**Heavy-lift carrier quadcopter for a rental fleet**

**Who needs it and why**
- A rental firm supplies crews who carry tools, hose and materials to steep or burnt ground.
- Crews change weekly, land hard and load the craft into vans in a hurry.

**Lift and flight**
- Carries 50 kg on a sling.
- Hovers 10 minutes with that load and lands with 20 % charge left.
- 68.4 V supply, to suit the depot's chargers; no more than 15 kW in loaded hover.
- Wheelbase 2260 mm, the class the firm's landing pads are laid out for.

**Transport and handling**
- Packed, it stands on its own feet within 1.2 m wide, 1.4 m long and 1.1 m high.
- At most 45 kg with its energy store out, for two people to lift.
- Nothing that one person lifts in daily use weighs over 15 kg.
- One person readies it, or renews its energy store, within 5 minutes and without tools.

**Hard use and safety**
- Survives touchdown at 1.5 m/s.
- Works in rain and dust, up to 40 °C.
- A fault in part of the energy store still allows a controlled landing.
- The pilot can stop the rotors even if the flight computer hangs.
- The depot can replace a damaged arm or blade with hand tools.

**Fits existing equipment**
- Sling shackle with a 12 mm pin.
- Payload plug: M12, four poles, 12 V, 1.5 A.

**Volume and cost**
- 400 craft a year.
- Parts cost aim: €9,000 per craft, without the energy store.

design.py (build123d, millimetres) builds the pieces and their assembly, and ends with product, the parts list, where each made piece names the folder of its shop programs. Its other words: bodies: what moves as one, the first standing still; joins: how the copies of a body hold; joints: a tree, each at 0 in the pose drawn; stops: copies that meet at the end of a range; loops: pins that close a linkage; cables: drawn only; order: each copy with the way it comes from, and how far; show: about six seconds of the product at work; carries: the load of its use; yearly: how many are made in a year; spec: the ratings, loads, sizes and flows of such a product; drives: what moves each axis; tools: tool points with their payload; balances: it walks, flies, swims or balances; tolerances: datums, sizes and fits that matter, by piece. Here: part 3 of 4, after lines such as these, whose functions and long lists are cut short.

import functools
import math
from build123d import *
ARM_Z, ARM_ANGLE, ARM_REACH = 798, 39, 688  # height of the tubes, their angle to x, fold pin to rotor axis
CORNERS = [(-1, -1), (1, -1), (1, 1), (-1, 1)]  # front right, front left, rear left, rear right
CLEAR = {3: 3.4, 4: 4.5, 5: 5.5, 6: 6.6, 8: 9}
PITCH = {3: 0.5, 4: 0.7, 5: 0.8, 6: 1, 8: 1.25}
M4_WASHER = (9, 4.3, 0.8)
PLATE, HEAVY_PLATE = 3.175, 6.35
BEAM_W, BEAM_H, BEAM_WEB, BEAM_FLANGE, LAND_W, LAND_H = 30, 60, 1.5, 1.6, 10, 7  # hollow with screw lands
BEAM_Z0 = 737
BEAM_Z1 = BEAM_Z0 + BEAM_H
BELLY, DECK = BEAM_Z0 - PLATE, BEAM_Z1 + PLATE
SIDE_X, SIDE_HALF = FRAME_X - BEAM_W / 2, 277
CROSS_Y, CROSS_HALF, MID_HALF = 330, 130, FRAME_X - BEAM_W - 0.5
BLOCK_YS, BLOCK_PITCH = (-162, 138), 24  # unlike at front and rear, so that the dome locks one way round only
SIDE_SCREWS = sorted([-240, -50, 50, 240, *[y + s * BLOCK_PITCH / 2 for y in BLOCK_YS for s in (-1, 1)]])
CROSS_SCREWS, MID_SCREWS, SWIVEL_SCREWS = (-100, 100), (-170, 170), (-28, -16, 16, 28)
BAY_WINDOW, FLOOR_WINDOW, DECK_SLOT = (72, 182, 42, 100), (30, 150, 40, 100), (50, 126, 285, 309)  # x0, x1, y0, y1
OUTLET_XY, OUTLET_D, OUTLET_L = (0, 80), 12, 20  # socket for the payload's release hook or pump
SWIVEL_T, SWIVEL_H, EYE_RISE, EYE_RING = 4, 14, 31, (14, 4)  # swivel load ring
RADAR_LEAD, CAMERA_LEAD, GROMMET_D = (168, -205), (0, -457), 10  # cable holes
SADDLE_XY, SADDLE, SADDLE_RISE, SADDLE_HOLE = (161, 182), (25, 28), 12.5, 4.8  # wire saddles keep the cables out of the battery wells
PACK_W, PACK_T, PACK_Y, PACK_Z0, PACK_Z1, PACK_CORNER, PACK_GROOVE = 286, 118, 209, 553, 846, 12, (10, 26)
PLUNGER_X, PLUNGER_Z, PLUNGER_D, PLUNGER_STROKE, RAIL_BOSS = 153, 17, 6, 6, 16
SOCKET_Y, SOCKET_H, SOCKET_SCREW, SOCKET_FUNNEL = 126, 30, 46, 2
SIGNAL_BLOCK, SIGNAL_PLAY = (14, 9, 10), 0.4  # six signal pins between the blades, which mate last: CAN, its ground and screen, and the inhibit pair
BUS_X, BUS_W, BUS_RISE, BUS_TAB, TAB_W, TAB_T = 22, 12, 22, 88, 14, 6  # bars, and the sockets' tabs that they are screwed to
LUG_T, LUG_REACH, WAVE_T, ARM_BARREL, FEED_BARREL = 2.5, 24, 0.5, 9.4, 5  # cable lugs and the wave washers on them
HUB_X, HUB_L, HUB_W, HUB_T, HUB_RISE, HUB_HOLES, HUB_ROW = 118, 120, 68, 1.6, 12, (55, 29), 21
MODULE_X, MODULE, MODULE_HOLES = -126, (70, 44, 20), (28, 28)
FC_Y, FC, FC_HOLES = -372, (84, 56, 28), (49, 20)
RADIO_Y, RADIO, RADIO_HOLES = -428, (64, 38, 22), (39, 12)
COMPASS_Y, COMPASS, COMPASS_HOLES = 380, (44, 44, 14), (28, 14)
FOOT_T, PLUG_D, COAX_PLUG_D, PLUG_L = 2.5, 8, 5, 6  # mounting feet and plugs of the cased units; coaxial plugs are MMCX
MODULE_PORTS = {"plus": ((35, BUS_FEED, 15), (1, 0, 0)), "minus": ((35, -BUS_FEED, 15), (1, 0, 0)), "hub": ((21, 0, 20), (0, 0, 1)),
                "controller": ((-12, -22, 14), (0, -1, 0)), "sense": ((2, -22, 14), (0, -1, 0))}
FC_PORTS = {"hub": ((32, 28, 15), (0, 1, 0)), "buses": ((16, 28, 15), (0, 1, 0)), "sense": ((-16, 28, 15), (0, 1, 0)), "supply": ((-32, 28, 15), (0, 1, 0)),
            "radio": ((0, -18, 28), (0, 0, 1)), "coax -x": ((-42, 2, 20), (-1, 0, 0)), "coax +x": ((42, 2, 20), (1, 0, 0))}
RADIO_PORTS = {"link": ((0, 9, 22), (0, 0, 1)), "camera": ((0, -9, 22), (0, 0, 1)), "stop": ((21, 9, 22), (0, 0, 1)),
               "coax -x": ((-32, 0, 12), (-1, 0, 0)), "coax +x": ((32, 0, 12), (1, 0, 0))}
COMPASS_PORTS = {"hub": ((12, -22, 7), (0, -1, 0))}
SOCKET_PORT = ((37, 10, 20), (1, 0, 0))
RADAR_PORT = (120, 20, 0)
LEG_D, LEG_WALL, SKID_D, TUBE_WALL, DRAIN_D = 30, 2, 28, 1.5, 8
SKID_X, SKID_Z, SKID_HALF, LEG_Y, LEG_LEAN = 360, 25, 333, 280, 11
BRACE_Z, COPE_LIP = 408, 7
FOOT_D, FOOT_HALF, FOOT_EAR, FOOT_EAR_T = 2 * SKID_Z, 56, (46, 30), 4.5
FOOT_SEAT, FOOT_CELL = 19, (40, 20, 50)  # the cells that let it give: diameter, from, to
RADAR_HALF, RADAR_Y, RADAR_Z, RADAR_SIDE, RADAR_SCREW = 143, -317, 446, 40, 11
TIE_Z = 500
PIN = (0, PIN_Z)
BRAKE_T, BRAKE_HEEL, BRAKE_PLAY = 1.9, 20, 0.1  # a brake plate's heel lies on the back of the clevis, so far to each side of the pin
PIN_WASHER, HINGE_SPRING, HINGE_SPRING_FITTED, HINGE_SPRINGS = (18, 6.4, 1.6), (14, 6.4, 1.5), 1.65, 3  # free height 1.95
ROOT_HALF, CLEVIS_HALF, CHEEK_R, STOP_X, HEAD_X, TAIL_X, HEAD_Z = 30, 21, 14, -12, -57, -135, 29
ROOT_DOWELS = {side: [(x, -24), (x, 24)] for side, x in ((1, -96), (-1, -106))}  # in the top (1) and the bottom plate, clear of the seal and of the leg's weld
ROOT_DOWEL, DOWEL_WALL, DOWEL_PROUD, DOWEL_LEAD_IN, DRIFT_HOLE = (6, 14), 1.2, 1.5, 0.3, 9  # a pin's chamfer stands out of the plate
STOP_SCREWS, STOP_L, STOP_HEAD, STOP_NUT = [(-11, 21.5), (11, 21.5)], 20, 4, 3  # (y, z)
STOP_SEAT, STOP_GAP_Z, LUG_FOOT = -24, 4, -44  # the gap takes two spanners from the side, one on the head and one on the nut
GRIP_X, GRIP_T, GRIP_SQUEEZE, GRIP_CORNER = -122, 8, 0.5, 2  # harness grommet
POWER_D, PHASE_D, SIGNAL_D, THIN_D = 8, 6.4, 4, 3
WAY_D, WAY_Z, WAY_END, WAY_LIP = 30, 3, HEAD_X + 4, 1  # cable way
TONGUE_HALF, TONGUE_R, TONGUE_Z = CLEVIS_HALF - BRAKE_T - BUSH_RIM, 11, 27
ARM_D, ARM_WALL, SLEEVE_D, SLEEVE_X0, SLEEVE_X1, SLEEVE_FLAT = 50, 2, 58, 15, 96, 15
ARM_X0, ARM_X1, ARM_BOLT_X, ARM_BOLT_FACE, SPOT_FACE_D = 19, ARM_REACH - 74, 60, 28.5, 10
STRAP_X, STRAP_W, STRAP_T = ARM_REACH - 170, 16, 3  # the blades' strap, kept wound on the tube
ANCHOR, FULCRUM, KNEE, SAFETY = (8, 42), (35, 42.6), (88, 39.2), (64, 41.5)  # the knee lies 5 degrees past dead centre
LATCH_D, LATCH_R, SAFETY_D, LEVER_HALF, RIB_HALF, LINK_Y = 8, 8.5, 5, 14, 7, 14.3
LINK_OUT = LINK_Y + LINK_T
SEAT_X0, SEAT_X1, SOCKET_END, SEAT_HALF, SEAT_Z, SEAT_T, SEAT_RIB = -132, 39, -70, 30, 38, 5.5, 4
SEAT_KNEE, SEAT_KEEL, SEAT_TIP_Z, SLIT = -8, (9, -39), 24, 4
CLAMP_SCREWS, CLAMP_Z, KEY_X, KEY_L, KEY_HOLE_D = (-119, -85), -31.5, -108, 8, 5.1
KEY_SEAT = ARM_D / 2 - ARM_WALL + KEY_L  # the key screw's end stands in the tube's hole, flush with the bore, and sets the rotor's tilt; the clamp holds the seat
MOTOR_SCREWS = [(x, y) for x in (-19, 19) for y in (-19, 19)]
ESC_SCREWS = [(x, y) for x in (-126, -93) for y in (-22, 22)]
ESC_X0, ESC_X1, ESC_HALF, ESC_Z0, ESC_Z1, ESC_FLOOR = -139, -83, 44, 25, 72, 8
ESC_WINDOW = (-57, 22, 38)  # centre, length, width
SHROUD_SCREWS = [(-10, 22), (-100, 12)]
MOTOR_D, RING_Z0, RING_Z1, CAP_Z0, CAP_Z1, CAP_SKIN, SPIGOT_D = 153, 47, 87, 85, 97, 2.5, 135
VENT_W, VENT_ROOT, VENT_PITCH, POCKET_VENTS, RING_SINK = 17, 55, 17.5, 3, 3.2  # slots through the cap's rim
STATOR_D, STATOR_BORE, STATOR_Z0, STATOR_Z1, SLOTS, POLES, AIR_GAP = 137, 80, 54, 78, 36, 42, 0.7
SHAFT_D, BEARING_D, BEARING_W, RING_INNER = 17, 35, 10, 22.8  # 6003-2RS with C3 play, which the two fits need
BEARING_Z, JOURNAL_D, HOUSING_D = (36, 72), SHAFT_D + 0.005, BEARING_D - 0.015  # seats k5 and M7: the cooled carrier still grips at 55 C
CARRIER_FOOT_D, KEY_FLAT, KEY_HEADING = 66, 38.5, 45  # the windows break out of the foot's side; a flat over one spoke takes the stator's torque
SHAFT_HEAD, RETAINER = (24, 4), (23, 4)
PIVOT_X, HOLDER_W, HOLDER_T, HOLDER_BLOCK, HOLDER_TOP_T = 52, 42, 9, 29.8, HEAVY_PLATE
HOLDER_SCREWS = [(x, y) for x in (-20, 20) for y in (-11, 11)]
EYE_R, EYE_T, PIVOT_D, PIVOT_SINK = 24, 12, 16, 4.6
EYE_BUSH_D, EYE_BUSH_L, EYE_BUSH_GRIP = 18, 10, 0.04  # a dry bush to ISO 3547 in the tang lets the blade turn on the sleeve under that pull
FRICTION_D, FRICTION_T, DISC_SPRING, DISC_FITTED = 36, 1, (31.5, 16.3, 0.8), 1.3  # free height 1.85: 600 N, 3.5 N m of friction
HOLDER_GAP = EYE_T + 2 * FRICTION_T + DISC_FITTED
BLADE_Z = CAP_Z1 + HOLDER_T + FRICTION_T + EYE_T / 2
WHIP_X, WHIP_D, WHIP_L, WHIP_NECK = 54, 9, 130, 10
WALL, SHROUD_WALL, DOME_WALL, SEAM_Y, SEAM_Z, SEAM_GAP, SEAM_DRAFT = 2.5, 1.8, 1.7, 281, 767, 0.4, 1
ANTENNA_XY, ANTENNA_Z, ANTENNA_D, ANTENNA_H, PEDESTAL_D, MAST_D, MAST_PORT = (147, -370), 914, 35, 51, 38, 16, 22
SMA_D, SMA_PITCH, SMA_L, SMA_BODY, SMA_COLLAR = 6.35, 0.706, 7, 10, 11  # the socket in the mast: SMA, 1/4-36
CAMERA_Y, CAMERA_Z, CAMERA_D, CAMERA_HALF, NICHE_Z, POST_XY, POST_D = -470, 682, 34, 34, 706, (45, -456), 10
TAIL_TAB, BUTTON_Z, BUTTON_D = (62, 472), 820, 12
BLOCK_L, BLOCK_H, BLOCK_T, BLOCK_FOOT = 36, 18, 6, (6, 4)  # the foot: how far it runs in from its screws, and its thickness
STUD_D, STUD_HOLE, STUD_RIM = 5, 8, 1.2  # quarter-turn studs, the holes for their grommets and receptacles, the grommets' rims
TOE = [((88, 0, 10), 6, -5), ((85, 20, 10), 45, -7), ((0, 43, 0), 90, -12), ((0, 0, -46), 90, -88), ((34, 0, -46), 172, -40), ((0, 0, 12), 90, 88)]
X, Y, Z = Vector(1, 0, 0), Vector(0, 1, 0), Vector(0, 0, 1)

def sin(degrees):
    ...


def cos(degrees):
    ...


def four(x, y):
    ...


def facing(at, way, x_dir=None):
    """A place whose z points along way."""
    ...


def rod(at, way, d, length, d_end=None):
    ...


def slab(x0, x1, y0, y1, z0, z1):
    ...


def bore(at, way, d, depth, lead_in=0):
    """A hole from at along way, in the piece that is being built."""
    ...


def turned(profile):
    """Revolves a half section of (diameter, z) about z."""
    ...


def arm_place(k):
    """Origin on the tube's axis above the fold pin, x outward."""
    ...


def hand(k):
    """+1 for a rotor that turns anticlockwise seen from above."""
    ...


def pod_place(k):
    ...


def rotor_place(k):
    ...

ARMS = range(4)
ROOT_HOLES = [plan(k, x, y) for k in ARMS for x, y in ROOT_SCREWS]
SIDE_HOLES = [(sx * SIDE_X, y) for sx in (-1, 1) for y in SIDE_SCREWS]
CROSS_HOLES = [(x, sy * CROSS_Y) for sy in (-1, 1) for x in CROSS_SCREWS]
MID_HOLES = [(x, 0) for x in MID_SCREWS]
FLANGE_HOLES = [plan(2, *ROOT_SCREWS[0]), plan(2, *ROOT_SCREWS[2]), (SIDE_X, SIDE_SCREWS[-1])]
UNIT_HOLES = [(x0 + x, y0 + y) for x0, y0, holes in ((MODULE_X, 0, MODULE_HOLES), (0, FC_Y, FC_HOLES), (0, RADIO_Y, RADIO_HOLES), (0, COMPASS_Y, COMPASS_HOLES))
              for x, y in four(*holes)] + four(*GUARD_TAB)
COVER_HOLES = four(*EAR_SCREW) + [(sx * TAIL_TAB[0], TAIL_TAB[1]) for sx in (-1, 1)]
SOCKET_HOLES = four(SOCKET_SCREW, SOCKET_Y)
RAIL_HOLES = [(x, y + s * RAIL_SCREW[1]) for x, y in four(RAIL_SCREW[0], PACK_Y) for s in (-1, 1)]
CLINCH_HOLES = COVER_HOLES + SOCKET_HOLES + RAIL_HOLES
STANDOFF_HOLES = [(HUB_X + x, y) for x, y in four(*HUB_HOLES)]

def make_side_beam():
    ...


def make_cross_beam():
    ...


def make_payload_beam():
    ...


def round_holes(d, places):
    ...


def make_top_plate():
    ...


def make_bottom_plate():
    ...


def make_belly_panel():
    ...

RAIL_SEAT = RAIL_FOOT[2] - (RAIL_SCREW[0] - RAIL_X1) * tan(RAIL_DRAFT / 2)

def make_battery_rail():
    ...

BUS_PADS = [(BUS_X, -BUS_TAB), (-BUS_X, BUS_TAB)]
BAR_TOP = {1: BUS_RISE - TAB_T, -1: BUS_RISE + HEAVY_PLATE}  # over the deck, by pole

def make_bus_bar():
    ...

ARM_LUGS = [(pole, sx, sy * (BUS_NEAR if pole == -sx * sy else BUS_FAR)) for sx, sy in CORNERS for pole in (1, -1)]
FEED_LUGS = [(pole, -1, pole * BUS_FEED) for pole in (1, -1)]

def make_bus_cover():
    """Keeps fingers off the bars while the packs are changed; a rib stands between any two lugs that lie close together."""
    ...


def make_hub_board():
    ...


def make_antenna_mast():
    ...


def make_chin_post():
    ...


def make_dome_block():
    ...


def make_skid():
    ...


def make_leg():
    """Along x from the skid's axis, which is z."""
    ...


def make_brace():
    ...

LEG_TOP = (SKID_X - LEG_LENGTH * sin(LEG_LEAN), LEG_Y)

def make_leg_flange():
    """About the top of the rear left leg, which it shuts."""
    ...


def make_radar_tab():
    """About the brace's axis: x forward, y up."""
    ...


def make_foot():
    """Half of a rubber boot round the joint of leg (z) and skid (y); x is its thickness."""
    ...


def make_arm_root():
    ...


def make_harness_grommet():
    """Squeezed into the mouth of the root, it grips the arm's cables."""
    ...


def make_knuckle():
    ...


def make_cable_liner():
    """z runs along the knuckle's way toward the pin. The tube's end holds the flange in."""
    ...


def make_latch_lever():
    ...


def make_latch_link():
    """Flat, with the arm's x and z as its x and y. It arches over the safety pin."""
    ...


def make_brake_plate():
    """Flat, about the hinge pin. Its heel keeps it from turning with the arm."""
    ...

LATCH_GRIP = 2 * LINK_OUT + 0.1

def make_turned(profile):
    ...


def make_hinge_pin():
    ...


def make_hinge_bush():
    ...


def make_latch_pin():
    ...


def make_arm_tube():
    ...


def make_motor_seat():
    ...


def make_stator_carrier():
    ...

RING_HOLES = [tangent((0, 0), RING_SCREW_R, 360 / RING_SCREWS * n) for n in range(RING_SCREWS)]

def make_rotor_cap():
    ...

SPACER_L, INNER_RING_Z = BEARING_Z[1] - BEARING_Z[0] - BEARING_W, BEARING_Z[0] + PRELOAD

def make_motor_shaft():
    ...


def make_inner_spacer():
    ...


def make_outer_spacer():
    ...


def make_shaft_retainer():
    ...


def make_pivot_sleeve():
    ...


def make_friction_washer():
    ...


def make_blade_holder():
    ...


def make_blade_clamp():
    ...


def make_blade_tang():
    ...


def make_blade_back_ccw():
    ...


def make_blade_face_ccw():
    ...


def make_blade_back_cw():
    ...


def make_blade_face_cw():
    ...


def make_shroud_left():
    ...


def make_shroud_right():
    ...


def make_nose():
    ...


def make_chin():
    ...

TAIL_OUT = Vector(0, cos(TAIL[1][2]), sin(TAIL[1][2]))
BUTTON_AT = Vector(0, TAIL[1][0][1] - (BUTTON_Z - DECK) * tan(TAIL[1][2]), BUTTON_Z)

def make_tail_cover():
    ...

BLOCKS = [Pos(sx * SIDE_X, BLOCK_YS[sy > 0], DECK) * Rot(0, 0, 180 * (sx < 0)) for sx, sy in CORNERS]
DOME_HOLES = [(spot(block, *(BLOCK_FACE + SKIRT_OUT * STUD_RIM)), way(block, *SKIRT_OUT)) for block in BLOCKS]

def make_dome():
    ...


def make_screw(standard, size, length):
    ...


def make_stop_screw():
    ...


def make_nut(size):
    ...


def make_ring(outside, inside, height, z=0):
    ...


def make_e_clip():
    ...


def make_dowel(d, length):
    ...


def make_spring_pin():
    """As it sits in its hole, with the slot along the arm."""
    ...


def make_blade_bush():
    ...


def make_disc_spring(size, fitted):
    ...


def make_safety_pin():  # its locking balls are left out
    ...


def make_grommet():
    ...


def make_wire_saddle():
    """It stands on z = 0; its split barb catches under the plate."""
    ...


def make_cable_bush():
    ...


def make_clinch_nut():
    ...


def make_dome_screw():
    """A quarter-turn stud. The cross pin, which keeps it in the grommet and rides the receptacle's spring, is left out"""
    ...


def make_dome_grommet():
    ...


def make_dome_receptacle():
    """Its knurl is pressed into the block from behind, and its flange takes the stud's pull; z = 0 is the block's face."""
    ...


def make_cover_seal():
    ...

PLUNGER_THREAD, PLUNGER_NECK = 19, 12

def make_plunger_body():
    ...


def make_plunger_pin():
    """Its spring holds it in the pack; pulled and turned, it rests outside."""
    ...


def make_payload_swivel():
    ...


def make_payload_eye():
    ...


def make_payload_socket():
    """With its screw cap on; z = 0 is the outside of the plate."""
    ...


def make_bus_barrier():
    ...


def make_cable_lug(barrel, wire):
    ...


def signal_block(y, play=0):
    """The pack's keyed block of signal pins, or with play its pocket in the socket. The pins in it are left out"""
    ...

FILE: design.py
def make_battery():
    """The plug is on the +y face, with plus at +x."""
    top = PACK_Z1 - DECK
    with BuildPart() as pack:
        with BuildSketch(Plane.XY.offset(PACK_Z0 - DECK)) as plan_view:
            Rectangle(PACK_W, PACK_T)
            with Locations((-PACK_W / 2, 0), (PACK_W / 2, 0)):
                Rectangle(2 * PACK_GROOVE[0], PACK_GROOVE[1], mode=Mode.SUBTRACT)
            with Locations(*four(62, PACK_T / 2)):
                Rectangle(22, 14, mode=Mode.SUBTRACT)
            fillet(plan_view.vertices().filter_by(lambda v: abs(v.X) > 140 and abs(v.Y) > 50), PACK_CORNER)
            chamfer(plan_view.vertices().filter_by(lambda v: abs(v.X) > 140 and abs(v.Y) < 20), 7)
        extrude(amount=PACK_Z1 - PACK_Z0)
        with BuildSketch():  # the lugs that it hangs by, the plungers' pockets and the plug
            with Locations(*four(PACK_W / 2, 38)):
                RectangleRounded(22, 16, 3)
        extrude(amount=10)
        for s in (-1, 1):
            bore((s * (PACK_W / 2 - PACK_GROOVE[0]), 0, PLUNGER_Z), -s * X, PLUNGER_D + 0.4, PLUNGER_STROKE + 1)
        add(slab(-36, 36, 0, PACK_Y - SOCKET_Y + 16, SOCKET_H, top))
        for x in (-BUS_X, BUS_X):
            blade = slab(x - 1.5, x + 1.5, PACK_Y - SOCKET_Y - 10, PACK_Y - SOCKET_Y + 10, SOCKET_H - 18, SOCKET_H)
            add(blade.chamfer(1, None, blade.edges().group_by(Axis.Z)[0]))
        add(signal_block(PACK_Y - SOCKET_Y))
        for y in (-24, 24):
            add(slab(-60, 60, y - 13, y + 13, top - 28, top), mode=Mode.SUBTRACT)
        add(slab(-60, 60, -12, 12, top - 28, top - 12), mode=Mode.SUBTRACT)
    return pack.part


def make_socket_contact():
    """A sprung fork for the pack's blade, with a tab that points to +y."""
    with BuildPart() as contact:
        add(slab(-5, 5, -13, 13, BUS_RISE - TAB_T - 8, SOCKET_H - SOCKET_FUNNEL - 1))
        add(slab(-TAB_W / 2, TAB_W / 2, 12, SOCKET_Y - BUS_TAB + TAB_W / 2, BUS_RISE - TAB_T, BUS_RISE))
        add(slab(-1.5, 1.5, -11, 11, SOCKET_H - 19, SOCKET_H), mode=Mode.SUBTRACT)
        chamfer(contact.faces().sort_by(Axis.Z)[-1].inner_wires()[0].edges(), 1)
        bore((0, SOCKET_Y - BUS_TAB, BUS_RISE), -Z, CLEAR[5], TAB_T)
    return contact.part


def make_battery_socket():
    with BuildPart() as socket:
        with BuildSketch():
            RectangleRounded(2 * SOCKET_SCREW + 14, 16, 5)
            round_holes(CLEAR[4], [(-SOCKET_SCREW, 0), (SOCKET_SCREW, 0)])
        extrude(amount=5)
        add(slab(-37, 37, -17, 17, 0, SOCKET_H))
        for x in (-BUS_X, BUS_X):
            add(Pos(x, 0, 0) * make_socket_contact(), mode=Mode.SUBTRACT)
            add(slab(x - 2.5, x + 2.5, -12, 12, SOCKET_H - 19, SOCKET_H), mode=Mode.SUBTRACT)
        add(signal_block(0, SIGNAL_PLAY), mode=Mode.SUBTRACT)
        chamfer([edge for mouth in socket.faces().sort_by(Axis.Z)[-1].inner_wires() for edge in mouth.edges()], SOCKET_FUNNEL)
        plug(*SOCKET_PORT)
    return socket.part


def plug(at, way):
    """A keyed plug in its socket, on the unit that is being built."""
    with BuildSketch(Plane(Vector(at) - Vector(way) * 4, z_dir=way)) as section:
        Circle(PLUG_D / 2)
        with Locations((PLUG_D / 2, 0)):
            Rectangle(1.6, 2)
    extrude(section.sketch, PLUG_L + 4)


def make_cased_unit(size, holes, fins, ports):
    length, width, height = size
    with BuildPart() as unit:
        with BuildSketch():
            RectangleRounded(length, width, 4)
        extrude(amount=height)
        with BuildSketch():
            with Locations(*four(*holes)):
                RectangleRounded(16 if holes[0] > length / 2 else 9, 9 if holes[0] > length / 2 else 16, 3)
            round_holes(CLEAR[3], four(*holes))
        extrude(amount=FOOT_T)
        if fins:
            with BuildSketch(Plane.XY.offset(height)):
                with GridLocations((length - 8) / fins, 0, fins, 1):
                    Rectangle(3, width)
            extrude(amount=-4, mode=Mode.SUBTRACT)
        for name, (at, out) in ports.items():
            if name.startswith("coax"):
                add(rod(at, out, COAX_PLUG_D, PLUG_L))
            else:
                plug(at, out)
    return unit.part


def make_antenna():
    r = ANTENNA_D
    return make_turned([(0, SMA_L + 2), (SMA_D, SMA_L + 2), (SMA_D, 0), (r, 0), (r, ANTENNA_H - 3), (r - 5, ANTENNA_H), (0, ANTENNA_H)])


def make_antenna_socket():
    """It stays in the mast with its lead when the antenna and the nose come off; z = 0 is the mast's top."""
    with BuildPart() as socket:
        with BuildSketch():
            RegularPolygon(SMA_COLLAR / 2, 6)
        extrude(amount=WALL - 0.3)
        add([rod((0, 0, 0), -Z, 8, SMA_BODY), rod((0, 0, 0), Z, SMA_D, WALL + SMA_L)])
    return socket.part


def make_whip():
    """z = 0 is the outside of the shroud, whose halves close round the neck."""
    grip = SHROUD_WALL + 0.6
    return make_turned([(0, -WHIP_L), (WHIP_D - 3, -WHIP_L), (WHIP_D, 2 - WHIP_L), (WHIP_D, -5), (14, -3), (14, 0), (WHIP_NECK, 0), (WHIP_NECK, grip),
                        (14, grip), (14, grip + 3), (7, grip + 3), (7, grip + 10), (0, grip + 10)])


def make_button():
    return make_turned([(0, -20), (BUTTON_D, -20), (BUTTON_D, 0), (17, 0), (15, 2), (9, 2), (9, 3.5), (0, 3.5)])


CAMERA_PLATE = 3


def make_camera():
    """About the barrel's axis; it looks to -y."""
    top, back = NICHE_Z - CAMERA_Z, POST_XY[1] - CAMERA_Y
    with BuildPart() as camera:
        add(rod((-CAMERA_HALF, 0, 0), X, CAMERA_D, 2 * CAMERA_HALF))
        add(rod((0, 0, 0), (0, -cos(35), -sin(35)), 16, CAMERA_D / 2 + 3))
        add(slab(-POST_XY[0] - 7, POST_XY[0] + 7, -2, back + 8, top - CAMERA_PLATE, top))
        for s in (-1, 1):
            add(slab(s * CAMERA_HALF, s * (CAMERA_HALF + 4), -2, 10, -36, top))
            add(rod((s * CAMERA_HALF, 0, 0), s * X, 24, 4))
            bore((s * POST_XY[0], back, top), -Z, CLEAR[4], CAMERA_PLATE)
        add(slab(-CAMERA_HALF - 4, CAMERA_HALF + 4, -10, 10, -36, -30))
    return camera.part


def make_radar():
    """About its middle; it looks to -y."""
    half = RADAR_SIDE / 2
    with BuildPart() as radar:
        with BuildSketch(Plane.YZ) as section:
            Rectangle(RADAR_SIDE, RADAR_SIDE)
            chamfer(section.vertices(), 3)
        extrude(amount=RADAR_HALF, both=True)
        add(slab(12 - RADAR_HALF, RADAR_HALF - 12, -half, 4 - half, -11, 11), mode=Mode.SUBTRACT)
        for y in (-9, 0, 9):
            add(slab(12 - RADAR_HALF, RADAR_HALF - 12, y - 2, y + 2, half - 3, half), mode=Mode.SUBTRACT)
        for x in (-24, 0, 24):
            add(rod((x, 4 - half, 0), -Y, 19, 6))
            bore((x, -2 - half, 0), Y, 12, 2)
        for s, t in CORNERS:
            bore((s * RADAR_HALF, 0, t * RADAR_SCREW), -s * X, 4, 10)
        plug(RADAR_PORT, Y)
    return radar.part


TIE_CABLE = (0, LEG_D / 2 + 2.2)


def make_cable_tie():
    with BuildPart() as tie:
        with BuildSketch():
            Circle(LEG_D / 2 + 1.3)
            with Locations(TIE_CABLE):
                Circle(3.6)
            with Locations((-LEG_D / 2 - 3, 0)):
                Rectangle(6, 7)
            with Locations((-LEG_D / 2 - 10, 0)):
                Rectangle(10, 1.3)
            Circle(LEG_D / 2, mode=Mode.SUBTRACT)
            with Locations(TIE_CABLE):
                Circle(2.3, mode=Mode.SUBTRACT)
        extrude(amount=2.4, both=True)
    return tie.part


ESC_POST = (ESC_WINDOW[0] - 9, ESC_WINDOW[0] + 9, 17, 30)  # where its leads leave, under the seat: x0, x1, half width, bottom
# The potted leads point down, so they go through the seat's window ahead of the post, and then bend into the tube.
ESC_GLANDS, GLAND_L, LEAD_BEND = [(-9, POWER_D), (9, POWER_D), (0, SIGNAL_D)], 1.5, 25  # y and cable
ESC_PANE = (22, 13, 52)  # the shallow window in its right side: length, height, z
PHASES, PHASE_Z, BULLET_L = {"red": 34.3, "yellow": 40.9, "blue": -37}, 28.5, 4  # y of the bullet sockets for the stator's leads

def make_controller():
    with BuildPart() as esc:
        with BuildSketch(Plane.YZ.offset(ESC_X0)) as section:
            with Locations((0, ESC_Z0)):
                Rectangle(2 * ESC_HALF, ESC_Z1 - ESC_Z0, align=(Align.CENTER, Align.MIN))
            chamfer(section.vertices().group_by(Axis.Y)[-1], 12)
            with Locations((0, SEAT_Z)):
                Rectangle(2 * SEAT_HALF + 1, 20, align=(Align.CENTER, Align.MAX), mode=Mode.SUBTRACT)
        extrude(amount=ESC_X1 - ESC_X0)
        add(slab(ESC_X0 + 10, ESC_X1 - 10, -ESC_HALF, ESC_HALF, ESC_Z1 - 4, ESC_Z1), mode=Mode.SUBTRACT)
        with BuildSketch(Plane.XY.offset(ESC_Z1)):
            with Locations(((ESC_X0 + ESC_X1) / 2, 0)), GridLocations(0, 6, 1, 5):
                Rectangle(36, 3)
        extrude(amount=-10, mode=Mode.SUBTRACT)
        with BuildSketch(Plane.YZ.offset(ESC_X0)):  # position lamp
            with Locations((0, 54)):
                RectangleRounded(52, 28, 10)
        extrude(amount=-11, taper=14)
        with BuildSketch(Plane.XZ.offset(ESC_HALF)):
            with Locations(((ESC_X0 + ESC_X1) / 2, ESC_PANE[2])):
                RectangleRounded(*ESC_PANE[:2], 2)
        extrude(amount=-1, mode=Mode.SUBTRACT)
        x0, x1, half, bottom = ESC_POST
        add(slab(ESC_X1, x1, -half, half, SEAT_Z, SEAT_Z + 6))
        add(slab(x0, x1, -half + 2, half - 2, bottom, SEAT_Z))
        add([rod((ESC_WINDOW[0], y, bottom), -Z, d + 2.5, GLAND_L) for y, d in ESC_GLANDS] + [rod((ESC_X1, y, PHASE_Z), X, PHASE_D - 0.4, BULLET_L) for y in PHASES.values()])
        for x, y in ESC_SCREWS:
            bore((x, y, SEAT_Z), Z, CLEAR[4], ESC_FLOOR)
            bore((x, y, SEAT_Z + ESC_FLOOR), Z, 9, ESC_Z1)
    return esc.part


COIL_Z0, COIL_Z1 = 48, 83


def make_stator():
    with BuildPart() as stator:
        with BuildSketch(Plane.XY.offset(STATOR_Z0)):
            Circle(STATOR_D / 2)
            Circle(STATOR_BORE / 2, mode=Mode.SUBTRACT)
            with Locations(Rot(0, 0, KEY_HEADING) * Pos(KEY_FLAT, 0)):
                Rectangle(4, STATOR_BORE / 2, align=(Align.MIN, Align.CENTER))
            with PolarLocations(STATOR_D / 2, SLOTS, 180 / SLOTS):
                Rectangle(8, 2.5, mode=Mode.SUBTRACT)
        extrude(amount=STATOR_Z1 - STATOR_Z0)
        with BuildSketch(Plane.XY.offset(COIL_Z0 + 2)):
            with PolarLocations(56, SLOTS):
                Rectangle(15, 7.4)
        extrude(amount=COIL_Z1 - COIL_Z0 - 2)
        turned([(94, COIL_Z0), (128, COIL_Z0), (128, COIL_Z0 + 2), (94, COIL_Z0 + 2)])
    return stator.part


def make_magnet_ring():
    magnet_r, yoke = STATOR_D / 2 + AIR_GAP, MOTOR_D - 7
    with BuildPart() as ring:
        turned([(yoke, RING_Z0), (MOTOR_D - 1, RING_Z0), (MOTOR_D, RING_Z0 + 0.5), (MOTOR_D, RING_Z1), (SPIGOT_D, RING_Z1), (SPIGOT_D, RING_Z1 - 7), (yoke, RING_Z1 - 7)])
        with BuildSketch(Plane.XY.offset(STATOR_Z0)):
            with PolarLocations(magnet_r, POLES):
                Rectangle(4.5, 8.5, align=(Align.MIN, Align.CENTER))
        extrude(amount=STATOR_Z1 - STATOR_Z0)
        for x, y in RING_HOLES:
            bore((x, y, RING_Z1), -Z, 3, 7)
    return ring.part


# ================================================================ places
def up_at(points, z):
    return [Pos(x, y, z) for x, y in points]


def down_at(points, z):
    return [Pos(x, y, z) * Rot(180, 0, 0) for x, y in points]


def each(place, *local):
    """The local places on all four arms, pods or rotors."""
    return [place(k) * one for k in ARMS for one in local]


def leg_up(k):
    return Vector(-CORNERS[k][0] * sin(LEG_LEAN), 0, cos(LEG_LEAN))


def leg_out(k):
    return Vector(CORNERS[k][0] * cos(LEG_LEAN), 0, sin(LEG_LEAN))


def leg_foot(k):
    return Vector(CORNERS[k][0] * SKID_X, CORNERS[k][1] * LEG_Y, SKID_Z)


def foot_place(k):
    return facing(leg_foot(k), leg_up(k), leg_out(k))


def flange_place(k):
    sx, sy = CORNERS[k]
    return facing((sx * LEG_TOP[0], sy * LEG_Y, BELLY - HEAVY_PLATE / 2), Z * (sx * sy), X * sx)


def side_on(point, y, sign=1):
    """At (x, z) of an arm and y across it, with z pointing across."""
    return facing((point[0], y, point[1]), Y * sign, X)


def blade_place(k, n):
    return rotor_place(k) * Rot(0, 0, 180 * n) * Pos(PIVOT_X, 0, BLADE_Z)


def pivots(z):
    return [Pos(s * PIVOT_X, 0, z) for s in (1, -1)]


CW, CCW = [k for k in ARMS if hand(k) < 0], [k for k in ARMS if hand(k) > 0]
AT_MODULE, AT_FC, AT_RADIO, AT_COMPASS = (MODULE_X, 0, DECK), (0, FC_Y, DECK), (0, RADIO_Y, DECK), (0, COMPASS_Y, DECK)
lug_places = lambda lugs: [Pos(side * BUS_X, y, DECK + BAR_TOP[pole]) * Rot(0, 0, 90 - 90 * side) for pole, side, y in lugs]
TERMINALS = (up_at(BUS_PADS, DECK + BUS_RISE) + down_at([(x, -y) for x, y in BUS_PADS], DECK + BUS_RISE - TAB_T)
             + [p * Pos(0, 0, LUG_T) for p in lug_places(ARM_LUGS + FEED_LUGS)])
SOCKETS = [Pos(0, s * SOCKET_Y, DECK) * Rot(0, 0, 90 + 90 * s) for s in (-1, 1)]
RAILS = [Pos(0, sy * PACK_Y, DECK) * Rot(0, 0, 90 - 90 * sx) for sx, sy in CORNERS]
PLUNGERS = [rail * facing((PLUNGER_X, 0, PLUNGER_Z), X, Y) for rail in RAILS]
BLOCK_HOLES = [(sx * SIDE_X, y + s * BLOCK_PITCH / 2) for sx in (-1, 1) for y in BLOCK_YS for s in (-1, 1)]
FLANGE_SIDE = four(SIDE_X, SIDE_SCREWS[-1])
OUTER_CHEEK = [p for p in ROOT_HOLES if any(math.dist((abs(p[0]), abs(p[1])), q) < 1 for q in FLANGE_HOLES)]
HOLDER_TOP = CAP_Z1 + HOLDER_T + HOLDER_GAP
TOE_Z = TOE[3][0][2]
TIE_AT = leg_foot(1) + leg_up(1) * ((TIE_Z - SKID_Z) / cos(LEG_LEAN))
POSTS = [(s * POST_XY[0], POST_XY[1]) for s in (-1, 1)]
MASTS = [(s * ANTENNA_XY[0], ANTENNA_XY[1]) for s in (-1, 1)]
TAB_X = RADAR_HALF + PLATE / 2
SPRINGS_Y = ROOT_HALF + PIN_WASHER[2]
SPRING_STACK = [side_on(PIN, SPRINGS_Y + (n + n % 2) * HINGE_SPRING_FITTED, (-1) ** n) for n in range(HINGE_SPRINGS)]  # in series: every other one is turned over
DOWEL_PLACES = down_at(ROOT_DOWELS[1], DECK + DOWEL_PROUD - ARM_Z) + up_at(ROOT_DOWELS[-1], BELLY - DOWEL_PROUD - ARM_Z)


def foot_seats(s, rise=0):
    """Where the three bolts of a foot bear on its outer (1) or inner (-1) half."""
    return [facing((s * (x + rise), y, z), s * X) for x, y, z in ((FOOT_SEAT, 0, 0), (FOOT_EAR_T, -FOOT_EAR[0], FOOT_EAR[1]), (FOOT_EAR_T, *FOOT_EAR))]


def stop_places(x):
    return each(arm_place, *[facing((x, y, z), X, Y) for y, z in STOP_SCREWS])


# Name: standard, size, length, places. A screw without a locking nut or wave washer has a locking patch on its thread, which is left out
SCREWS = {
    "Root screw": ("ISO7380", 6, 16, up_at(ROOT_HOLES, DECK) + down_at([p for p in ROOT_HOLES if p not in OUTER_CHEEK], BELLY)),
    "Flange screw": ("ISO7380", 6, 20, down_at(OUTER_CHEEK, BELLY - HEAVY_PLATE)),
    "Beam screw": ("ISO7380", 5, 10, up_at([p for p in SIDE_HOLES if p not in BLOCK_HOLES] + CROSS_HOLES + MID_HOLES, DECK)
                   + down_at([p for p in SIDE_HOLES if p not in FLANGE_SIDE] + CROSS_HOLES[2:] + MID_HOLES, BELLY)),
    "Long beam screw": ("ISO7380", 5, 16, down_at(FLANGE_SIDE, BELLY - HEAVY_PLATE) + down_at(CROSS_HOLES[:2], BELLY - WALL)),
    "Block screw": ("ISO7380", 5, 16, up_at(BLOCK_HOLES, DECK + BLOCK_FOOT[1])),
    "Swivel screw": ("ISO4762", 5, 16, down_at([(x, 0) for x in SWIVEL_SCREWS], BELLY - SWIVEL_T)),
    "Rail screw": ("ISO7380", 4, 10, up_at(RAIL_HOLES, DECK + RAIL_SEAT)),
    "Foot bolt": ("ISO7380", 4, 45, each(foot_place, foot_seats(1, M4_WASHER[2])[0])),
    "Ear bolt": ("ISO7380", 4, 16, each(foot_place, *foot_seats(1, M4_WASHER[2])[1:])),
    "Radar screw": ("ISO4762", 4, 10, [facing((s * (RADAR_HALF + PLATE), RADAR_Y, RADAR_Z + t * RADAR_SCREW), X * s) for s, t in CORNERS]),
    "Socket screw": ("ISO4762", 4, 12, up_at(SOCKET_HOLES, DECK + 5)),
    "Bus screw": ("ISO4762", 5, 12, [p * Pos(0, 0, WAVE_T) for p in TERMINALS[:4]]),
    "Lug screw": ("ISO4762", 5, 10, [p * Pos(0, 0, WAVE_T) for p in TERMINALS[4:]]),
    "Unit screw": ("ISO4762", 3, 6, up_at(UNIT_HOLES, DECK + FOOT_T) + up_at(STANDOFF_HOLES, BEAM_Z1 + HUB_RISE + HUB_T)),
    "Mast screw": ("ISO7380", 8, 12, down_at(MASTS, BEAM_Z1)),
    "Post screw": ("ISO7380", 4, 10, up_at(POSTS, DECK)),
    "Camera screw": ("ISO4762", 4, 14, down_at(POSTS, NICHE_Z - CAMERA_PLATE)),
    "Cover screw": ("ISO4762", 4, 8, up_at(COVER_HOLES, DECK + WALL)),
    "Pin screw": ("ISO7380", 6, 16, each(arm_place, side_on(PIN, SPRINGS_Y + HINGE_SPRINGS * HINGE_SPRING_FITTED))),  # A4-80; it sets the hinge's friction
    "Arm bolt": ("ISO7380", 4, 6, each(arm_place, *[side_on((ARM_BOLT_X, 0), s * (ARM_BOLT_FACE + M4_WASHER[2]), s) for s in (1, -1)])),  # its end pins the bonded tube, short of the bore
    "Clamp screw": ("ISO4762", 5, 20, each(pod_place, *[side_on((x, CLAMP_Z), SEAT_KEEL[0]) for x in CLAMP_SCREWS])),
    "Key screw": ("ISO4762", 5, KEY_L, each(pod_place, Pos(KEY_X, 0, KEY_SEAT))),
    "Controller screw": ("ISO4762", 4, 16, each(pod_place, *up_at(ESC_SCREWS, SEAT_Z + ESC_FLOOR))),
    "Motor screw": ("ISO4762", 6, 16, each(pod_place, *down_at(MOTOR_SCREWS, SEAT_Z - SEAT_T))),
    "Shroud screw": ("ISO4762", 4, 8, each(pod_place, *[side_on(p, s * (SEAT_HALF + SHROUD_WALL), s) for s in (1, -1) for p in SHROUD_SCREWS])),
    "Ring screw": ("ISO4762", 3, 12, each(rotor_place, *up_at(RING_HOLES, CAP_Z1 - RING_SINK))),
    "Shaft screw": ("ISO4762", 6, 16, each(rotor_place, *down_at([(0, 0)], INNER_RING_Z - RETAINER[1]))),  # it carries the lift, and no torque
    "Holder screw": ("ISO4762", 6, 40, each(rotor_place, *up_at(HOLDER_SCREWS, HOLDER_TOP + HOLDER_TOP_T))),
    "Blade bolt": ("ISO7380", 8, 40, each(rotor_place, *[p * Rot(180, 0, 0) for p in pivots(CAP_Z1 + PIVOT_SINK)])),
}


def placed(shape, places):
    return [place * shape for place in places]


def screws(name):
    return placed(make_screw(*SCREWS[name][:3]), SCREWS[name][3])


if __name__ == "__main__":
    here = Location()
    assembly = Compound(children=[
        Pos(0, 0, BELLY) * make_bottom_plate(),  # Bottom plate-1
        Pos(0, 0, BEAM_Z1) * make_top_plate(),  # Top plate-1
        *placed(make_side_beam(), [Pos(s * SIDE_X, 0, BEAM_Z0 + BEAM_H / 2) * Rot(0, 90 - 90 * s, 0) * Rot(0, 0, -90) for s in (-1, 1)]),  # Side beam
        *placed(make_cross_beam(), up_at([(0, -CROSS_Y), (0, CROSS_Y)], BEAM_Z0 + BEAM_H / 2)),  # Cross beam
        Pos(0, 0, BEAM_Z0 + BEAM_H / 2) * make_payload_beam(),  # Payload beam-1
        Pos(0, 0, BELLY) * Rot(180, 0, 0) * make_payload_swivel(),  # Payload swivel-1
        Pos(0, 0, BELLY) * Rot(180, 0, 0) * make_payload_eye(),  # Payload eye-1
        *screws("Swivel screw"),  # Swivel screw
        Pos(*OUTLET_XY, BELLY) * Rot(180, 0, 0) * make_payload_socket(),  # Payload socket-1
        Pos(*OUTLET_XY, BEAM_Z0) * make_nut(12),  # Payload socket nut-1
        *placed(make_belly_panel(), up_at(four(sum(FLOOR_WINDOW[:2]) / 2, sum(FLOOR_WINDOW[2:]) / 2), BEAM_Z0)),  # Belly panel
        *placed(make_arm_root(), each(arm_place, here)),  # Arm root
        *placed(make_spring_pin(), each(arm_place, *DOWEL_PLACES)),  # Root dowel
        *screws("Root screw"),  # Root screw
        *screws("Flange screw"),  # Flange screw
        *screws("Beam screw"),  # Beam screw
        *screws("Long beam screw"),  # Long beam screw
        *placed(make_skid(), [facing((CORNERS[k][0] * SKID_X, 0, SKID_Z), leg_up(k), Y) for k in (0, 1)]),  # Skid
        *placed(make_leg(), [facing(leg_foot(k), Y * CORNERS[k][0], leg_up(k)) for k in ARMS]),  # Leg
        *placed(make_brace(), up_at([(0, -LEG_Y), (0, LEG_Y)], BRACE_Z)),  # Brace
        *placed(make_leg_flange(), [flange_place(k) for k in ARMS]),  # Leg flange
        *placed(make_radar_tab(), [facing((s * TAB_X, -LEG_Y, BRACE_Z), -X, -Y) for s in (-1, 1)]),  # Radar tab
        *placed(make_foot(), each(foot_place, here, Rot(0, 0, 180))),  # Foot
        *placed(make_ring(*M4_WASHER), each(foot_place, *foot_seats(1), *foot_seats(-1))),  # Foot washer
        *screws("Foot bolt"),  # Foot bolt
        *screws("Ear bolt"),  # Ear bolt
        *placed(make_nut(4), each(foot_place, *foot_seats(-1, M4_WASHER[2]))),  # Foot nut
        Pos(0, RADAR_Y, RADAR_Z) * make_radar(),  # Radar-1
        *screws("Radar screw"),  # Radar screw
        facing(TIE_AT, leg_up(1), leg_out(1)) * make_cable_tie(),  # Cable tie-1
        *placed(make_battery(), [Pos(0, s * PACK_Y, DECK) * Rot(0, 0, 90 + 90 * s) for s in (-1, 1)]),  # Battery
        *placed(make_battery_socket(), SOCKETS),  # Battery socket
        *placed(make_socket_contact(), [socket * Pos(x, 0, 0) for socket in SOCKETS for x in (-BUS_X, BUS_X)]),  # Socket contact
        *screws("Socket screw"),  # Socket screw
        *placed(make_clinch_nut(), down_at(CLINCH_HOLES, BEAM_Z1)),  # Small clinch nut
        *placed(make_battery_rail(), RAILS),  # Battery rail
        *screws("Rail screw"),  # Rail screw
        *placed(make_plunger_body(), PLUNGERS),  # Plunger body
        *placed(make_plunger_pin(), PLUNGERS),  # Plunger pin
        *placed(make_bus_bar(), [Pos(0, 0, DECK + BAR_TOP[1] - HEAVY_PLATE), Pos(0, 0, DECK + BAR_TOP[-1]) * Rot(180, 0, 0)]),  # Bus bar
        Pos(0, 0, DECK + BAR_TOP[1]) * make_bus_barrier(),  # Bus barrier-1
        *screws("Bus screw"),  # Bus screw
        *placed(make_cable_lug(ARM_BARREL, POWER_D), lug_places(ARM_LUGS)),  # Arm lug
        *placed(make_cable_lug(FEED_BARREL, THIN_D), lug_places(FEED_LUGS)),  # Feed lug
        *screws("Lug screw"),  # Lug screw
        *placed(make_ring(10, 5.3, WAVE_T), TERMINALS),  # Terminal washer
        Pos(0, 0, DECK) * make_bus_cover(),  # Bus cover-1
        *placed(make_ring(4.2, 3, HUB_RISE), up_at(STANDOFF_HOLES, BEAM_Z1)),  # Standoff
        Pos(HUB_X, 0, BEAM_Z1 + HUB_RISE) * make_hub_board(),  # Hub board-1
        Pos(AT_MODULE) * make_cased_unit(MODULE, MODULE_HOLES, 9, MODULE_PORTS),  # Power module-1
        Pos(AT_FC) * make_cased_unit(FC, FC_HOLES, 11, FC_PORTS),  # Flight controller-1
        Pos(AT_RADIO) * make_cased_unit(RADIO, RADIO_HOLES, 8, RADIO_PORTS),  # Radio-1
        Pos(AT_COMPASS) * make_cased_unit(COMPASS, COMPASS_HOLES, 0, COMPASS_PORTS),  # Compass-1
        *screws("Unit screw"),  # Unit screw
        *placed(make_antenna_mast(), [Pos(x, y, DECK) * Rot(0, 0, 180 * (x > 0)) for x, y in MASTS]),  # Antenna mast
        *screws("Mast screw"),  # Mast screw
        *placed(make_cable_bush(), [facing((s * (ANTENNA_XY[0] - MAST_D / 2), ANTENNA_XY[1], DECK + MAST_PORT), -s * X) for s in (-1, 1)]),  # Cable bush
        *placed(make_grommet(), [Pos(*RADAR_LEAD, BELLY), Pos(*CAMERA_LEAD, BEAM_Z1)]),  # Grommet
        *placed(make_wire_saddle(), up_at(four(*SADDLE_XY), BEAM_Z0)),  # Wire saddle
        *placed(make_antenna_socket(), up_at(MASTS, ANTENNA_Z - WALL)),  # Antenna socket
        *placed(make_antenna(), up_at(MASTS, ANTENNA_Z)),  # Satellite antenna
        *placed(make_chin_post(), up_at(POSTS, NICHE_Z + WALL)),  # Chin post
        *screws("Post screw"),  # Post screw
        make_chin(),  # Chin-1
        Pos(0, CAMERA_Y, CAMERA_Z) * make_camera(),  # Camera-1
        *screws("Camera screw"),  # Camera screw
        make_nose(),  # Nose-1
        make_tail_cover(),  # Tail cover-1
        *screws("Cover screw"),  # Cover screw
        facing(BUTTON_AT, TAIL_OUT) * make_button(),  # Arming button-1
        facing(BUTTON_AT - TAIL_OUT * WALL, -TAIL_OUT, X) * make_nut(12),  # Button nut-1
        Pos(0, 0, DECK) * make_cover_seal(),  # Cover seal-1
        *placed(make_dome_block(), BLOCKS),  # Dome block
        *placed(make_dome_receptacle(), [facing(at - out * STUD_RIM, out) for at, out in DOME_HOLES]),  # Dome receptacle
        *screws("Block screw"),  # Block screw
        make_dome(),  # Dome-1
        *placed(make_dome_grommet(), [facing(at, out) for at, out in DOME_HOLES]),  # Dome grommet
        *placed(make_dome_screw(), [facing(at + out * (DOME_WALL + STUD_RIM), out, Y) for at, out in DOME_HOLES]),  # Dome screw
        *placed(make_harness_grommet(), each(arm_place, facing((GRIP_X, 0, 0), X, Y))),  # Harness grommet
        *placed(make_stop_screw(), stop_places(STOP_X - STOP_HEAD)),  # Stop screw
        *placed(make_nut(6), stop_places(STOP_SEAT)),  # Stop nut
        *placed(make_brake_plate(), each(arm_place, side_on(PIN, CLEVIS_HALF - BRAKE_T), side_on(PIN, -CLEVIS_HALF))),  # Brake plate
        *placed(make_hinge_pin(), each(arm_place, side_on(PIN, -CLEVIS_HALF))),  # Hinge pin
        *placed(make_ring(*PIN_WASHER), each(arm_place, side_on(PIN, ROOT_HALF))),  # Pin washer
        *placed(make_disc_spring(HINGE_SPRING, HINGE_SPRING_FITTED), each(arm_place, *SPRING_STACK)),  # Hinge spring
        *screws("Pin screw"),  # Pin screw
        *placed(make_knuckle(), each(arm_place, here)),  # Knuckle
        *placed(make_hinge_bush(), each(arm_place, *[side_on(PIN, s * TONGUE_HALF, -s) for s in (1, -1)])),  # Hinge bush
        *placed(make_cable_liner(), each(arm_place, facing((ARM_X0, 0, WAY_Z), -X, Z))),  # Cable liner
        *placed(make_latch_lever(), each(arm_place, here)),  # Latch lever
        *placed(make_dowel(LATCH_D, 2 * LEVER_HALF), each(arm_place, side_on(FULCRUM, -LEVER_HALF))),  # Lever dowel
        *placed(make_latch_link(), each(arm_place, side_on((0, 0), LINK_OUT, -1), side_on((0, 0), -LINK_Y, -1))),  # Latch link
        *placed(make_latch_pin(), each(arm_place, side_on(KNEE, -LINK_OUT), side_on(ANCHOR, -LINK_OUT))),  # Latch pin
        *placed(make_e_clip(), each(arm_place, *[side_on(p, LATCH_GRIP - LINK_OUT + 0.05) * Rot(0, 0, 90) for p in (KNEE, ANCHOR)])),  # Latch clip
        *placed(make_safety_pin(), each(arm_place, side_on(SAFETY, LEVER_HALF))),  # Safety pin
        *placed(make_arm_tube(), [arm_place(k) * Rot(90 + 90 * hand(k), 0, 0) for k in ARMS]),  # Arm tube
        *placed(make_ring(*M4_WASHER), each(arm_place, *[side_on((ARM_BOLT_X, 0), s * ARM_BOLT_FACE, s) for s in (1, -1)])),  # Arm washer
        *screws("Arm bolt"),  # Arm bolt
        *placed(make_ring(ARM_D + 2 * STRAP_T, ARM_D, STRAP_W), each(arm_place, facing((STRAP_X, 0, 0), X))),  # Blade strap
        *placed(make_motor_seat(), each(pod_place, here)),  # Motor seat
        *screws("Clamp screw"),  # Clamp screw
        *screws("Key screw"),  # Key screw
        *placed(make_controller(), each(pod_place, here)),  # Motor controller
        *screws("Controller screw"),  # Controller screw
        *placed(make_stator_carrier(), each(pod_place, here)),  # Stator carrier
        *screws("Motor screw"),  # Motor screw
        *placed(make_stator(), each(pod_place, here)),  # Stator
        *placed(make_ring(BEARING_D, RING_INNER + 0.4, BEARING_W), each(pod_place, *[Pos(0, 0, z) for z in BEARING_Z])),  # Bearing outer
        *placed(make_outer_spacer(), each(pod_place, Pos(0, 0, BEARING_Z[0] + BEARING_W))),  # Outer spacer
        *placed(make_shroud_left(), each(pod_place, here)),  # Shroud left
        *placed(make_shroud_right(), each(pod_place, here)),  # Shroud right
        *screws("Shroud screw"),  # Shroud screw
        *placed(make_whip(), [pod_place(k) * Pos(WHIP_X, 0, TOE_Z - 0.05) for k in (0, 1)]),  # Whip antenna
        *placed(make_ring(RING_INNER, SHAFT_D, BEARING_W), each(rotor_place, Pos(0, 0, INNER_RING_Z), Pos(0, 0, BEARING_Z[1]))),  # Bearing inner
        *placed(make_inner_spacer(), each(rotor_place, Pos(0, 0, INNER_RING_Z + BEARING_W))),  # Inner spacer
        *placed(make_motor_shaft(), each(rotor_place, *down_at([(0, 0)], CAP_Z1))),  # Motor shaft
        *placed(make_shaft_retainer(), each(rotor_place, Pos(0, 0, INNER_RING_Z - RETAINER[1]))),  # Shaft retainer
        *screws("Shaft screw"),  # Shaft screw
        *placed(make_rotor_cap(), each(rotor_place, here)),  # Rotor cap
        *placed(make_magnet_ring(), each(rotor_place, here)),  # Magnet ring
        *screws("Ring screw"),  # Ring screw
        *placed(make_blade_holder(), each(rotor_place, Pos(0, 0, CAP_Z1))),  # Blade holder
        *placed(make_blade_clamp(), each(rotor_place, Pos(0, 0, HOLDER_TOP))),  # Blade clamp
        *screws("Holder screw"),  # Holder screw
        *placed(make_pivot_sleeve(), each(rotor_place, *pivots(CAP_Z1 + HOLDER_T))),  # Pivot sleeve
        *placed(make_friction_washer(), each(rotor_place, *pivots(CAP_Z1 + HOLDER_T), *pivots(BLADE_Z + EYE_T / 2))),  # Friction washer
        *placed(make_disc_spring(DISC_SPRING, DISC_FITTED), each(rotor_place, *pivots(HOLDER_TOP - DISC_FITTED))),  # Disc spring
        *screws("Blade bolt"),  # Blade bolt
        *placed(make_nut(8), each(rotor_place, *pivots(HOLDER_TOP + HOLDER_TOP_T))),  # Blade nut
        *placed(make_blade_tang(), [blade_place(k, n) for k in ARMS for n in (0, 1)]),  # Blade tang

        *placed(make_blade_bush(), [blade_place(k, n) * Pos(0, 0, -EYE_BUSH_L / 2) for k in ARMS for n in (0, 1)]),  # Blade bush
        *placed(make_blade_back_cw(), [blade_place(k, n) for k in CW for n in (0, 1)]),  # Blade back CW
        *placed(make_blade_face_cw(), [blade_place(k, n) for k in CW for n in (0, 1)]),  # Blade face CW
        *placed(make_blade_back_ccw(), [blade_place(k, n) for k in CCW for n in (0, 1)]),  # Blade back CCW
        *placed(make_blade_face_ccw(), [blade_place(k, n) for k in CCW for n in (0, 1)]),  # Blade face CCW
    ])


# ================================================================ the product
AL, HARD_AL, BLACK, RED = "aluminium 6061-T6", "aluminium 7075-T6", "#1d1e21 anodised", "#d5082a plastic"
GUNMETAL = "#45474c anodised"
MADE = {
    "Bottom plate": (AL, BLACK), "Top plate": (AL, BLACK), "Side beam": (AL, GUNMETAL), "Cross beam": (AL, GUNMETAL), "Payload beam": (AL, GUNMETAL),
    "Arm root": (AL, GUNMETAL), "Skid": (AL, "black paint"), "Leg": (AL, "black paint"), "Brace": (AL, "black paint"), "Leg flange": (AL, "black paint"),
    "Radar tab": (AL, "black paint"), "Foot": ("rubber EPDM", "black rubber"), "Bus bar": ("copper", "tin"), "Hub board": ("FR4", "green plastic"),
    "Antenna mast": (AL, BLACK), "Chin post": (AL, BLACK), "Dome block": (AL, BLACK),
    "Chin": ("ASA", "#25272a plastic"), "Nose": ("ASA", RED), "Tail cover": ("ASA", RED), "Dome": ("ASA", "#aeb4bf plastic"),
    "Hinge pin": ("stainless steel 420", "stainless steel"), "Knuckle": (AL, BLACK), "Hinge bush": ("phosphor bronze", "bronze"),
    "Latch lever": (AL, GUNMETAL), "Latch link": (HARD_AL, GUNMETAL), "Latch pin": ("stainless steel 420", "stainless steel"), "Cable liner": ("acetal (POM)", "black plastic"),
    "Motor seat": (AL, BLACK), "Stator carrier": (AL, BLACK), "Outer spacer": (AL, "aluminium"), "Inner spacer": (HARD_AL, "aluminium"),
    "Shroud left": ("ASA", "#8b8d92 plastic"), "Shroud right": ("ASA", "#8b8d92 plastic"),
    "Motor shaft": ("stainless steel 420", "stainless steel"), "Shaft retainer": ("stainless steel 303", "stainless steel"), "Rotor cap": (HARD_AL, BLACK),
    "Blade holder": (HARD_AL, BLACK), "Blade clamp": (HARD_AL, BLACK), "Pivot sleeve": ("stainless steel 303", "stainless steel"),
    **{f"Blade {shell} {turn}": ("PA6-GF30", "#44474e plastic") for turn in ("CW", "CCW") for shell in ("back", "face")},
    "Friction washer": ("acetal (POM)", "black plastic"), "Bus cover": ("PC-ABS V0", "black plastic"), "Harness grommet": ("rubber EPDM", "black rubber"),
    "Battery rail": ("PA6-GF30", "black plastic"), "Belly panel": ("ASA", "black plastic"), "Blade tang": (HARD_AL, BLACK),
    "Brake plate": ("stainless steel 304", "stainless steel"),
}


def thread(male, size, start, end, pitch=None):
    return {"male": male, "d": size, "pitch": pitch or PITCH[size], "from": list(start), "to": list(end)}


def unit(name, finish, material, grams, threads=None):
    return {"bought": name, "finish": finish, "material": material, "grams": grams} | ({"threads": threads} if threads else {})


MOTOR = "frameless outer-rotor motor 137 x 24, 36 slots 42 poles, 45 rpm/V, 68 V, 4500 W rated, 9500 W peak"
SOCKET = "anti-spark blind-mate battery socket 2 pole 100 V 300 A, with six signal pins"
PLUNGER = "indexing plunger M10 with rest position and locking patch, pin 6, stroke 6"
QUARTER_TURN = "quarter-turn fastener 5 mm: wing stud and press-in spring receptacle"
SWIVEL = "bolt-on swivel load ring with ball bearing, 250 kg"
BOUGHT = {
    **{name: {"bought": f"{standard} M{size}x{length}", "finish": "stainless steel" if name in ("Pin screw", "Bus screw", "Lug screw") else "blackened steel"}
       for name, (standard, size, length, _) in SCREWS.items()},
    "Foot nut": {"bought": "ISO10511 M4"}, "Payload socket nut": {"bought": "ISO4035 M12x1"},
    "Blade nut": {"bought": "ISO7040 M8", "finish": "blackened steel"}, "Button nut": {"bought": "ISO4035 M12x1"},
    "Arm washer": {"bought": "ISO7089 M4"}, "Foot washer": {"bought": "ISO7089 M4"}, "Terminal washer": {"bought": "DIN137 M5"},
    "Stop screw": {"bought": f"ISO4017 M6x{STOP_L}"}, "Stop nut": {"bought": "ISO4035 M6"}, "Latch clip": {"bought": "DIN6799 6"}, "Small clinch nut": {"bought": "CLINCH M4"},
    "Standoff": {"bought": f"STANDOFF M3x{HUB_RISE}"}, "Bearing outer": {"bought": "BEARING 6003"}, "Bearing inner": {"bought": "BEARING 6003"},
    "Root dowel": unit("slotted spring pin ISO 8752 {} x {}, free diameter 6.5".format(*ROOT_DOWEL), "stainless steel", "stainless spring steel 301", 1.9),
    "Lever dowel": unit("hardened dowel pin ISO 8734 8 x 28", "stainless steel", "stainless steel 420", 11),
    "Pin washer": unit("large washer ISO 7093 M6, 300 HV", "blackened steel", "steel C45", 2.8),
    "Hinge spring": unit("conical spring washer DIN 6796 M6, 14 x 6.4 x 1.5, free height 1.95", "blackened steel", "spring steel", 1.4),
    "Safety pin": unit("ball lock pin 5 x 28", "stainless steel", "stainless steel 304", 11),
    "Disc spring": unit("disc spring DIN 2093 C 31.5, 31.5 x 16.3 x 0.8, free height 1.85", "blackened steel", "spring steel", 3.6),
    "Blade bush": unit(f"wrapped dry bush ISO 3547 {PIVOT_D} x {EYE_BUSH_D} x {EYE_BUSH_L}, PTFE-lined, bronze-backed", "bronze", "phosphor bronze", 4.3),
    "Dome screw": unit(QUARTER_TURN, "blackened steel", "stainless steel 303", 7), "Dome receptacle": unit(QUARTER_TURN, "stainless steel", "stainless steel 303", 4),
    "Dome grommet": unit("rubber retaining grommet for a quarter-turn stud 5 mm, 8 hole", "black rubber", "rubber EPDM", 0.3),
    "Cover seal": unit("self-adhesive closed-cell EPDM foam tape 6 x 3, 2 m", "black rubber", "foam", 5),
    "Plunger body": unit(PLUNGER, "stainless steel", "stainless steel 303", 13, [thread(True, 10, (0, 0, 0), (0, 0, -PLUNGER_THREAD), 1.5)]),
    "Plunger pin": unit(PLUNGER, "black plastic", "stainless steel 303", 12),
    "Payload swivel": unit(SWIVEL, "zinc steel", "alloy steel 42CrMo4", 62), "Payload eye": unit(SWIVEL, "zinc steel", "alloy steel 42CrMo4", 50),
    "Payload socket": unit("sealed panel socket M12, 4 pole, 12 V 4 A, with cap", "black plastic", "PA6", 12, [thread(True, 12, (0, 0, 0), (0, 0, -14), 1)]),
    "Bus barrier": unit("self-adhesive insulating film 0.5, 16 x 144", "black plastic", "PC V0", 1.4),
    "Arm tube": unit("roll-wrapped woven carbon tube 50 x 46, lengthwise modulus 65 GPa, cut to length and drilled", "#303237 plastic", "carbon fibre", 277),
    "Blade strap": unit("hook-and-loop strap 16 x 700", "black rubber", "fabric", 5),  # to stow, it goes round both laid-back blades and the tube
    "Arm lug": unit("crimp cable lug 16 mm2 M5", "tin", "copper", 7), "Feed lug": unit("crimp cable lug 1.5 mm2 M5", "tin", "copper", 3),
    "Battery": unit("smart lithium battery pack 18S 68.4 V 30 Ah, 450 A, cased, with protection board, fuse, thermistor, isolated CAN for voltage, current, charge and temperature, "
                    "and a two-way output switch with inhibit input and seat detection that takes back 60 A", "#6f6e70 plastic", "PC", 13300),
    "Battery socket": unit(SOCKET, "black plastic", "PA6-GF30 V0", 60),
    "Socket contact": unit(SOCKET, "tin", "copper", 55),
    "Power module": unit("sealed twin DC-DC converter 68 V to 12 V, two separate outputs of 60 W, a radio output fed from both through a diode and a 1.5 A current limiter each, fused inputs with surge suppressor, and bus voltage sense output", "aluminium", AL, 110),
    "Flight controller": unit("sealed flight controller 12 V 8 W with two supply inputs, two CAN ports, voltage sense input, two damped inertial units, barometer and dual RTK receiver", "aluminium", AL, 240),
    "Radio": unit("sealed control and video radio 2.4 GHz 12 V 6 W, with a two-pole make contact for remote stop and a make contact for reset", BLACK, AL, 90),
    "Compass": unit("sealed CAN compass module 12 V 0.5 W", "black plastic", "ABS", 30),
    "Satellite antenna": unit("helical GNSS antenna with SMA plug and sealing ring in its base, 50 ohm", "black plastic", "ASA", 35,
                              [thread(False, SMA_D, (0, 0, 0), (0, 0, SMA_L + 2), SMA_PITCH)]),
    "Antenna socket": unit("SMA bulkhead socket with M8 body, on a coaxial lead with MMCX plug, 50 ohm", "brass", "brass C360", 7,
                           [thread(True, 8, (0, 0, 0), (0, 0, -SMA_BODY)), thread(True, SMA_D, (0, 0, WALL), (0, 0, WALL + SMA_L), SMA_PITCH)]),
    "Whip antenna": unit("whip antenna 2.4 GHz, 50 ohm", "black plastic", "ASA", 16),
    "Camera": unit("sealed camera with lamp and bracket 12 V 5 W", "#b9bcc4 paint", AL, 130),
    "Radar": unit("sealed obstacle and height radar bar 12 V 6 W", "#8e8f98 paint", AL, 480,
                  [thread(False, 4, (s * RADAR_HALF, 0, t * RADAR_SCREW), (s * (RADAR_HALF - 10), 0, t * RADAR_SCREW)) for s, t in CORNERS]),
    "Arming button": unit("sealed latching push button M12 with two make contacts, 12 V", "stainless steel", "stainless steel 304", 10, [thread(True, 12, (0, 0, 0), (0, 0, -16), 1)]),
    "Grommet": unit("rubber grommet for a 10 hole in 3 to 3.5 sheet, bore 5", "black rubber", "rubber EPDM", 0.5),
    "Cable bush": unit("barbed rubber cable bush 9 x 7", "black rubber", "rubber EPDM", 0.2),
    "Wire saddle": unit("snap-in wire saddle 25 x 28 for a 4.8 hole in 3 to 3.5 sheet", "black plastic", "PA6", 1.2),
    "Cable tie": unit("cable tie 4.8 x 160", "black plastic", "PA6", 1),
    "Motor controller": unit("potted sensorless motor controller 18S 68 V, 70 A rated, 200 A peak, PWM input, freewheels over 80 V and without PWM, with position lamp and flying leads", BLACK, AL, 420),
    "Stator": unit(MOTOR, "copper", "electrical steel M270-35A", 1150),
    "Magnet ring": unit(MOTOR, "black paint", "mild steel S235", 680, [thread(False, 3, (x, y, RING_Z1), (x, y, RING_Z1 - 7)) for x, y in RING_HOLES]),
}
PIECES = {name: {"folder": name.lower().replace(" ", "_"), "material": material, "finish": finish} for name, (material, finish) in MADE.items()} | BOUGHT


def own(name, k, per=1):
    """The copies of a piece that belong to corner k."""
    return [f"{name}-{k * per + n + 1}" for n in range(per)]


def some(name, first, last):
    return [f"{name}-{n}" for n in range(first, last + 1)]


def shells(k, n):
    """The back and the face of a rotor's blade."""
    turn, rotors = ("CW", CW) if k in CW else ("CCW", CCW)
    return [own(f"Blade {shell} {turn}", rotors.index(k), 2)[n] for shell in ("back", "face")]


def group_of(k, counts):
    return [copy for name, per in counts.items() for copy in own(name, k, per)]


NAMES = ["front right", "front left", "rear left", "rear right"]
SAFETY_PULL = 45
TOGGLE_SQUEEZE = 0.1
BODIES, LOOPS, STOPS, JOINS = {"frame": [], "payload eye": ["Payload eye-1"]}, [], [], []
JOINTS = [{"name": "payload swivel", "type": "hinge", "on": "frame", "moves": "payload eye", "at": [0, 0, BELLY - SWIVEL_H], "axis": Z, "holds_by": "load"}]
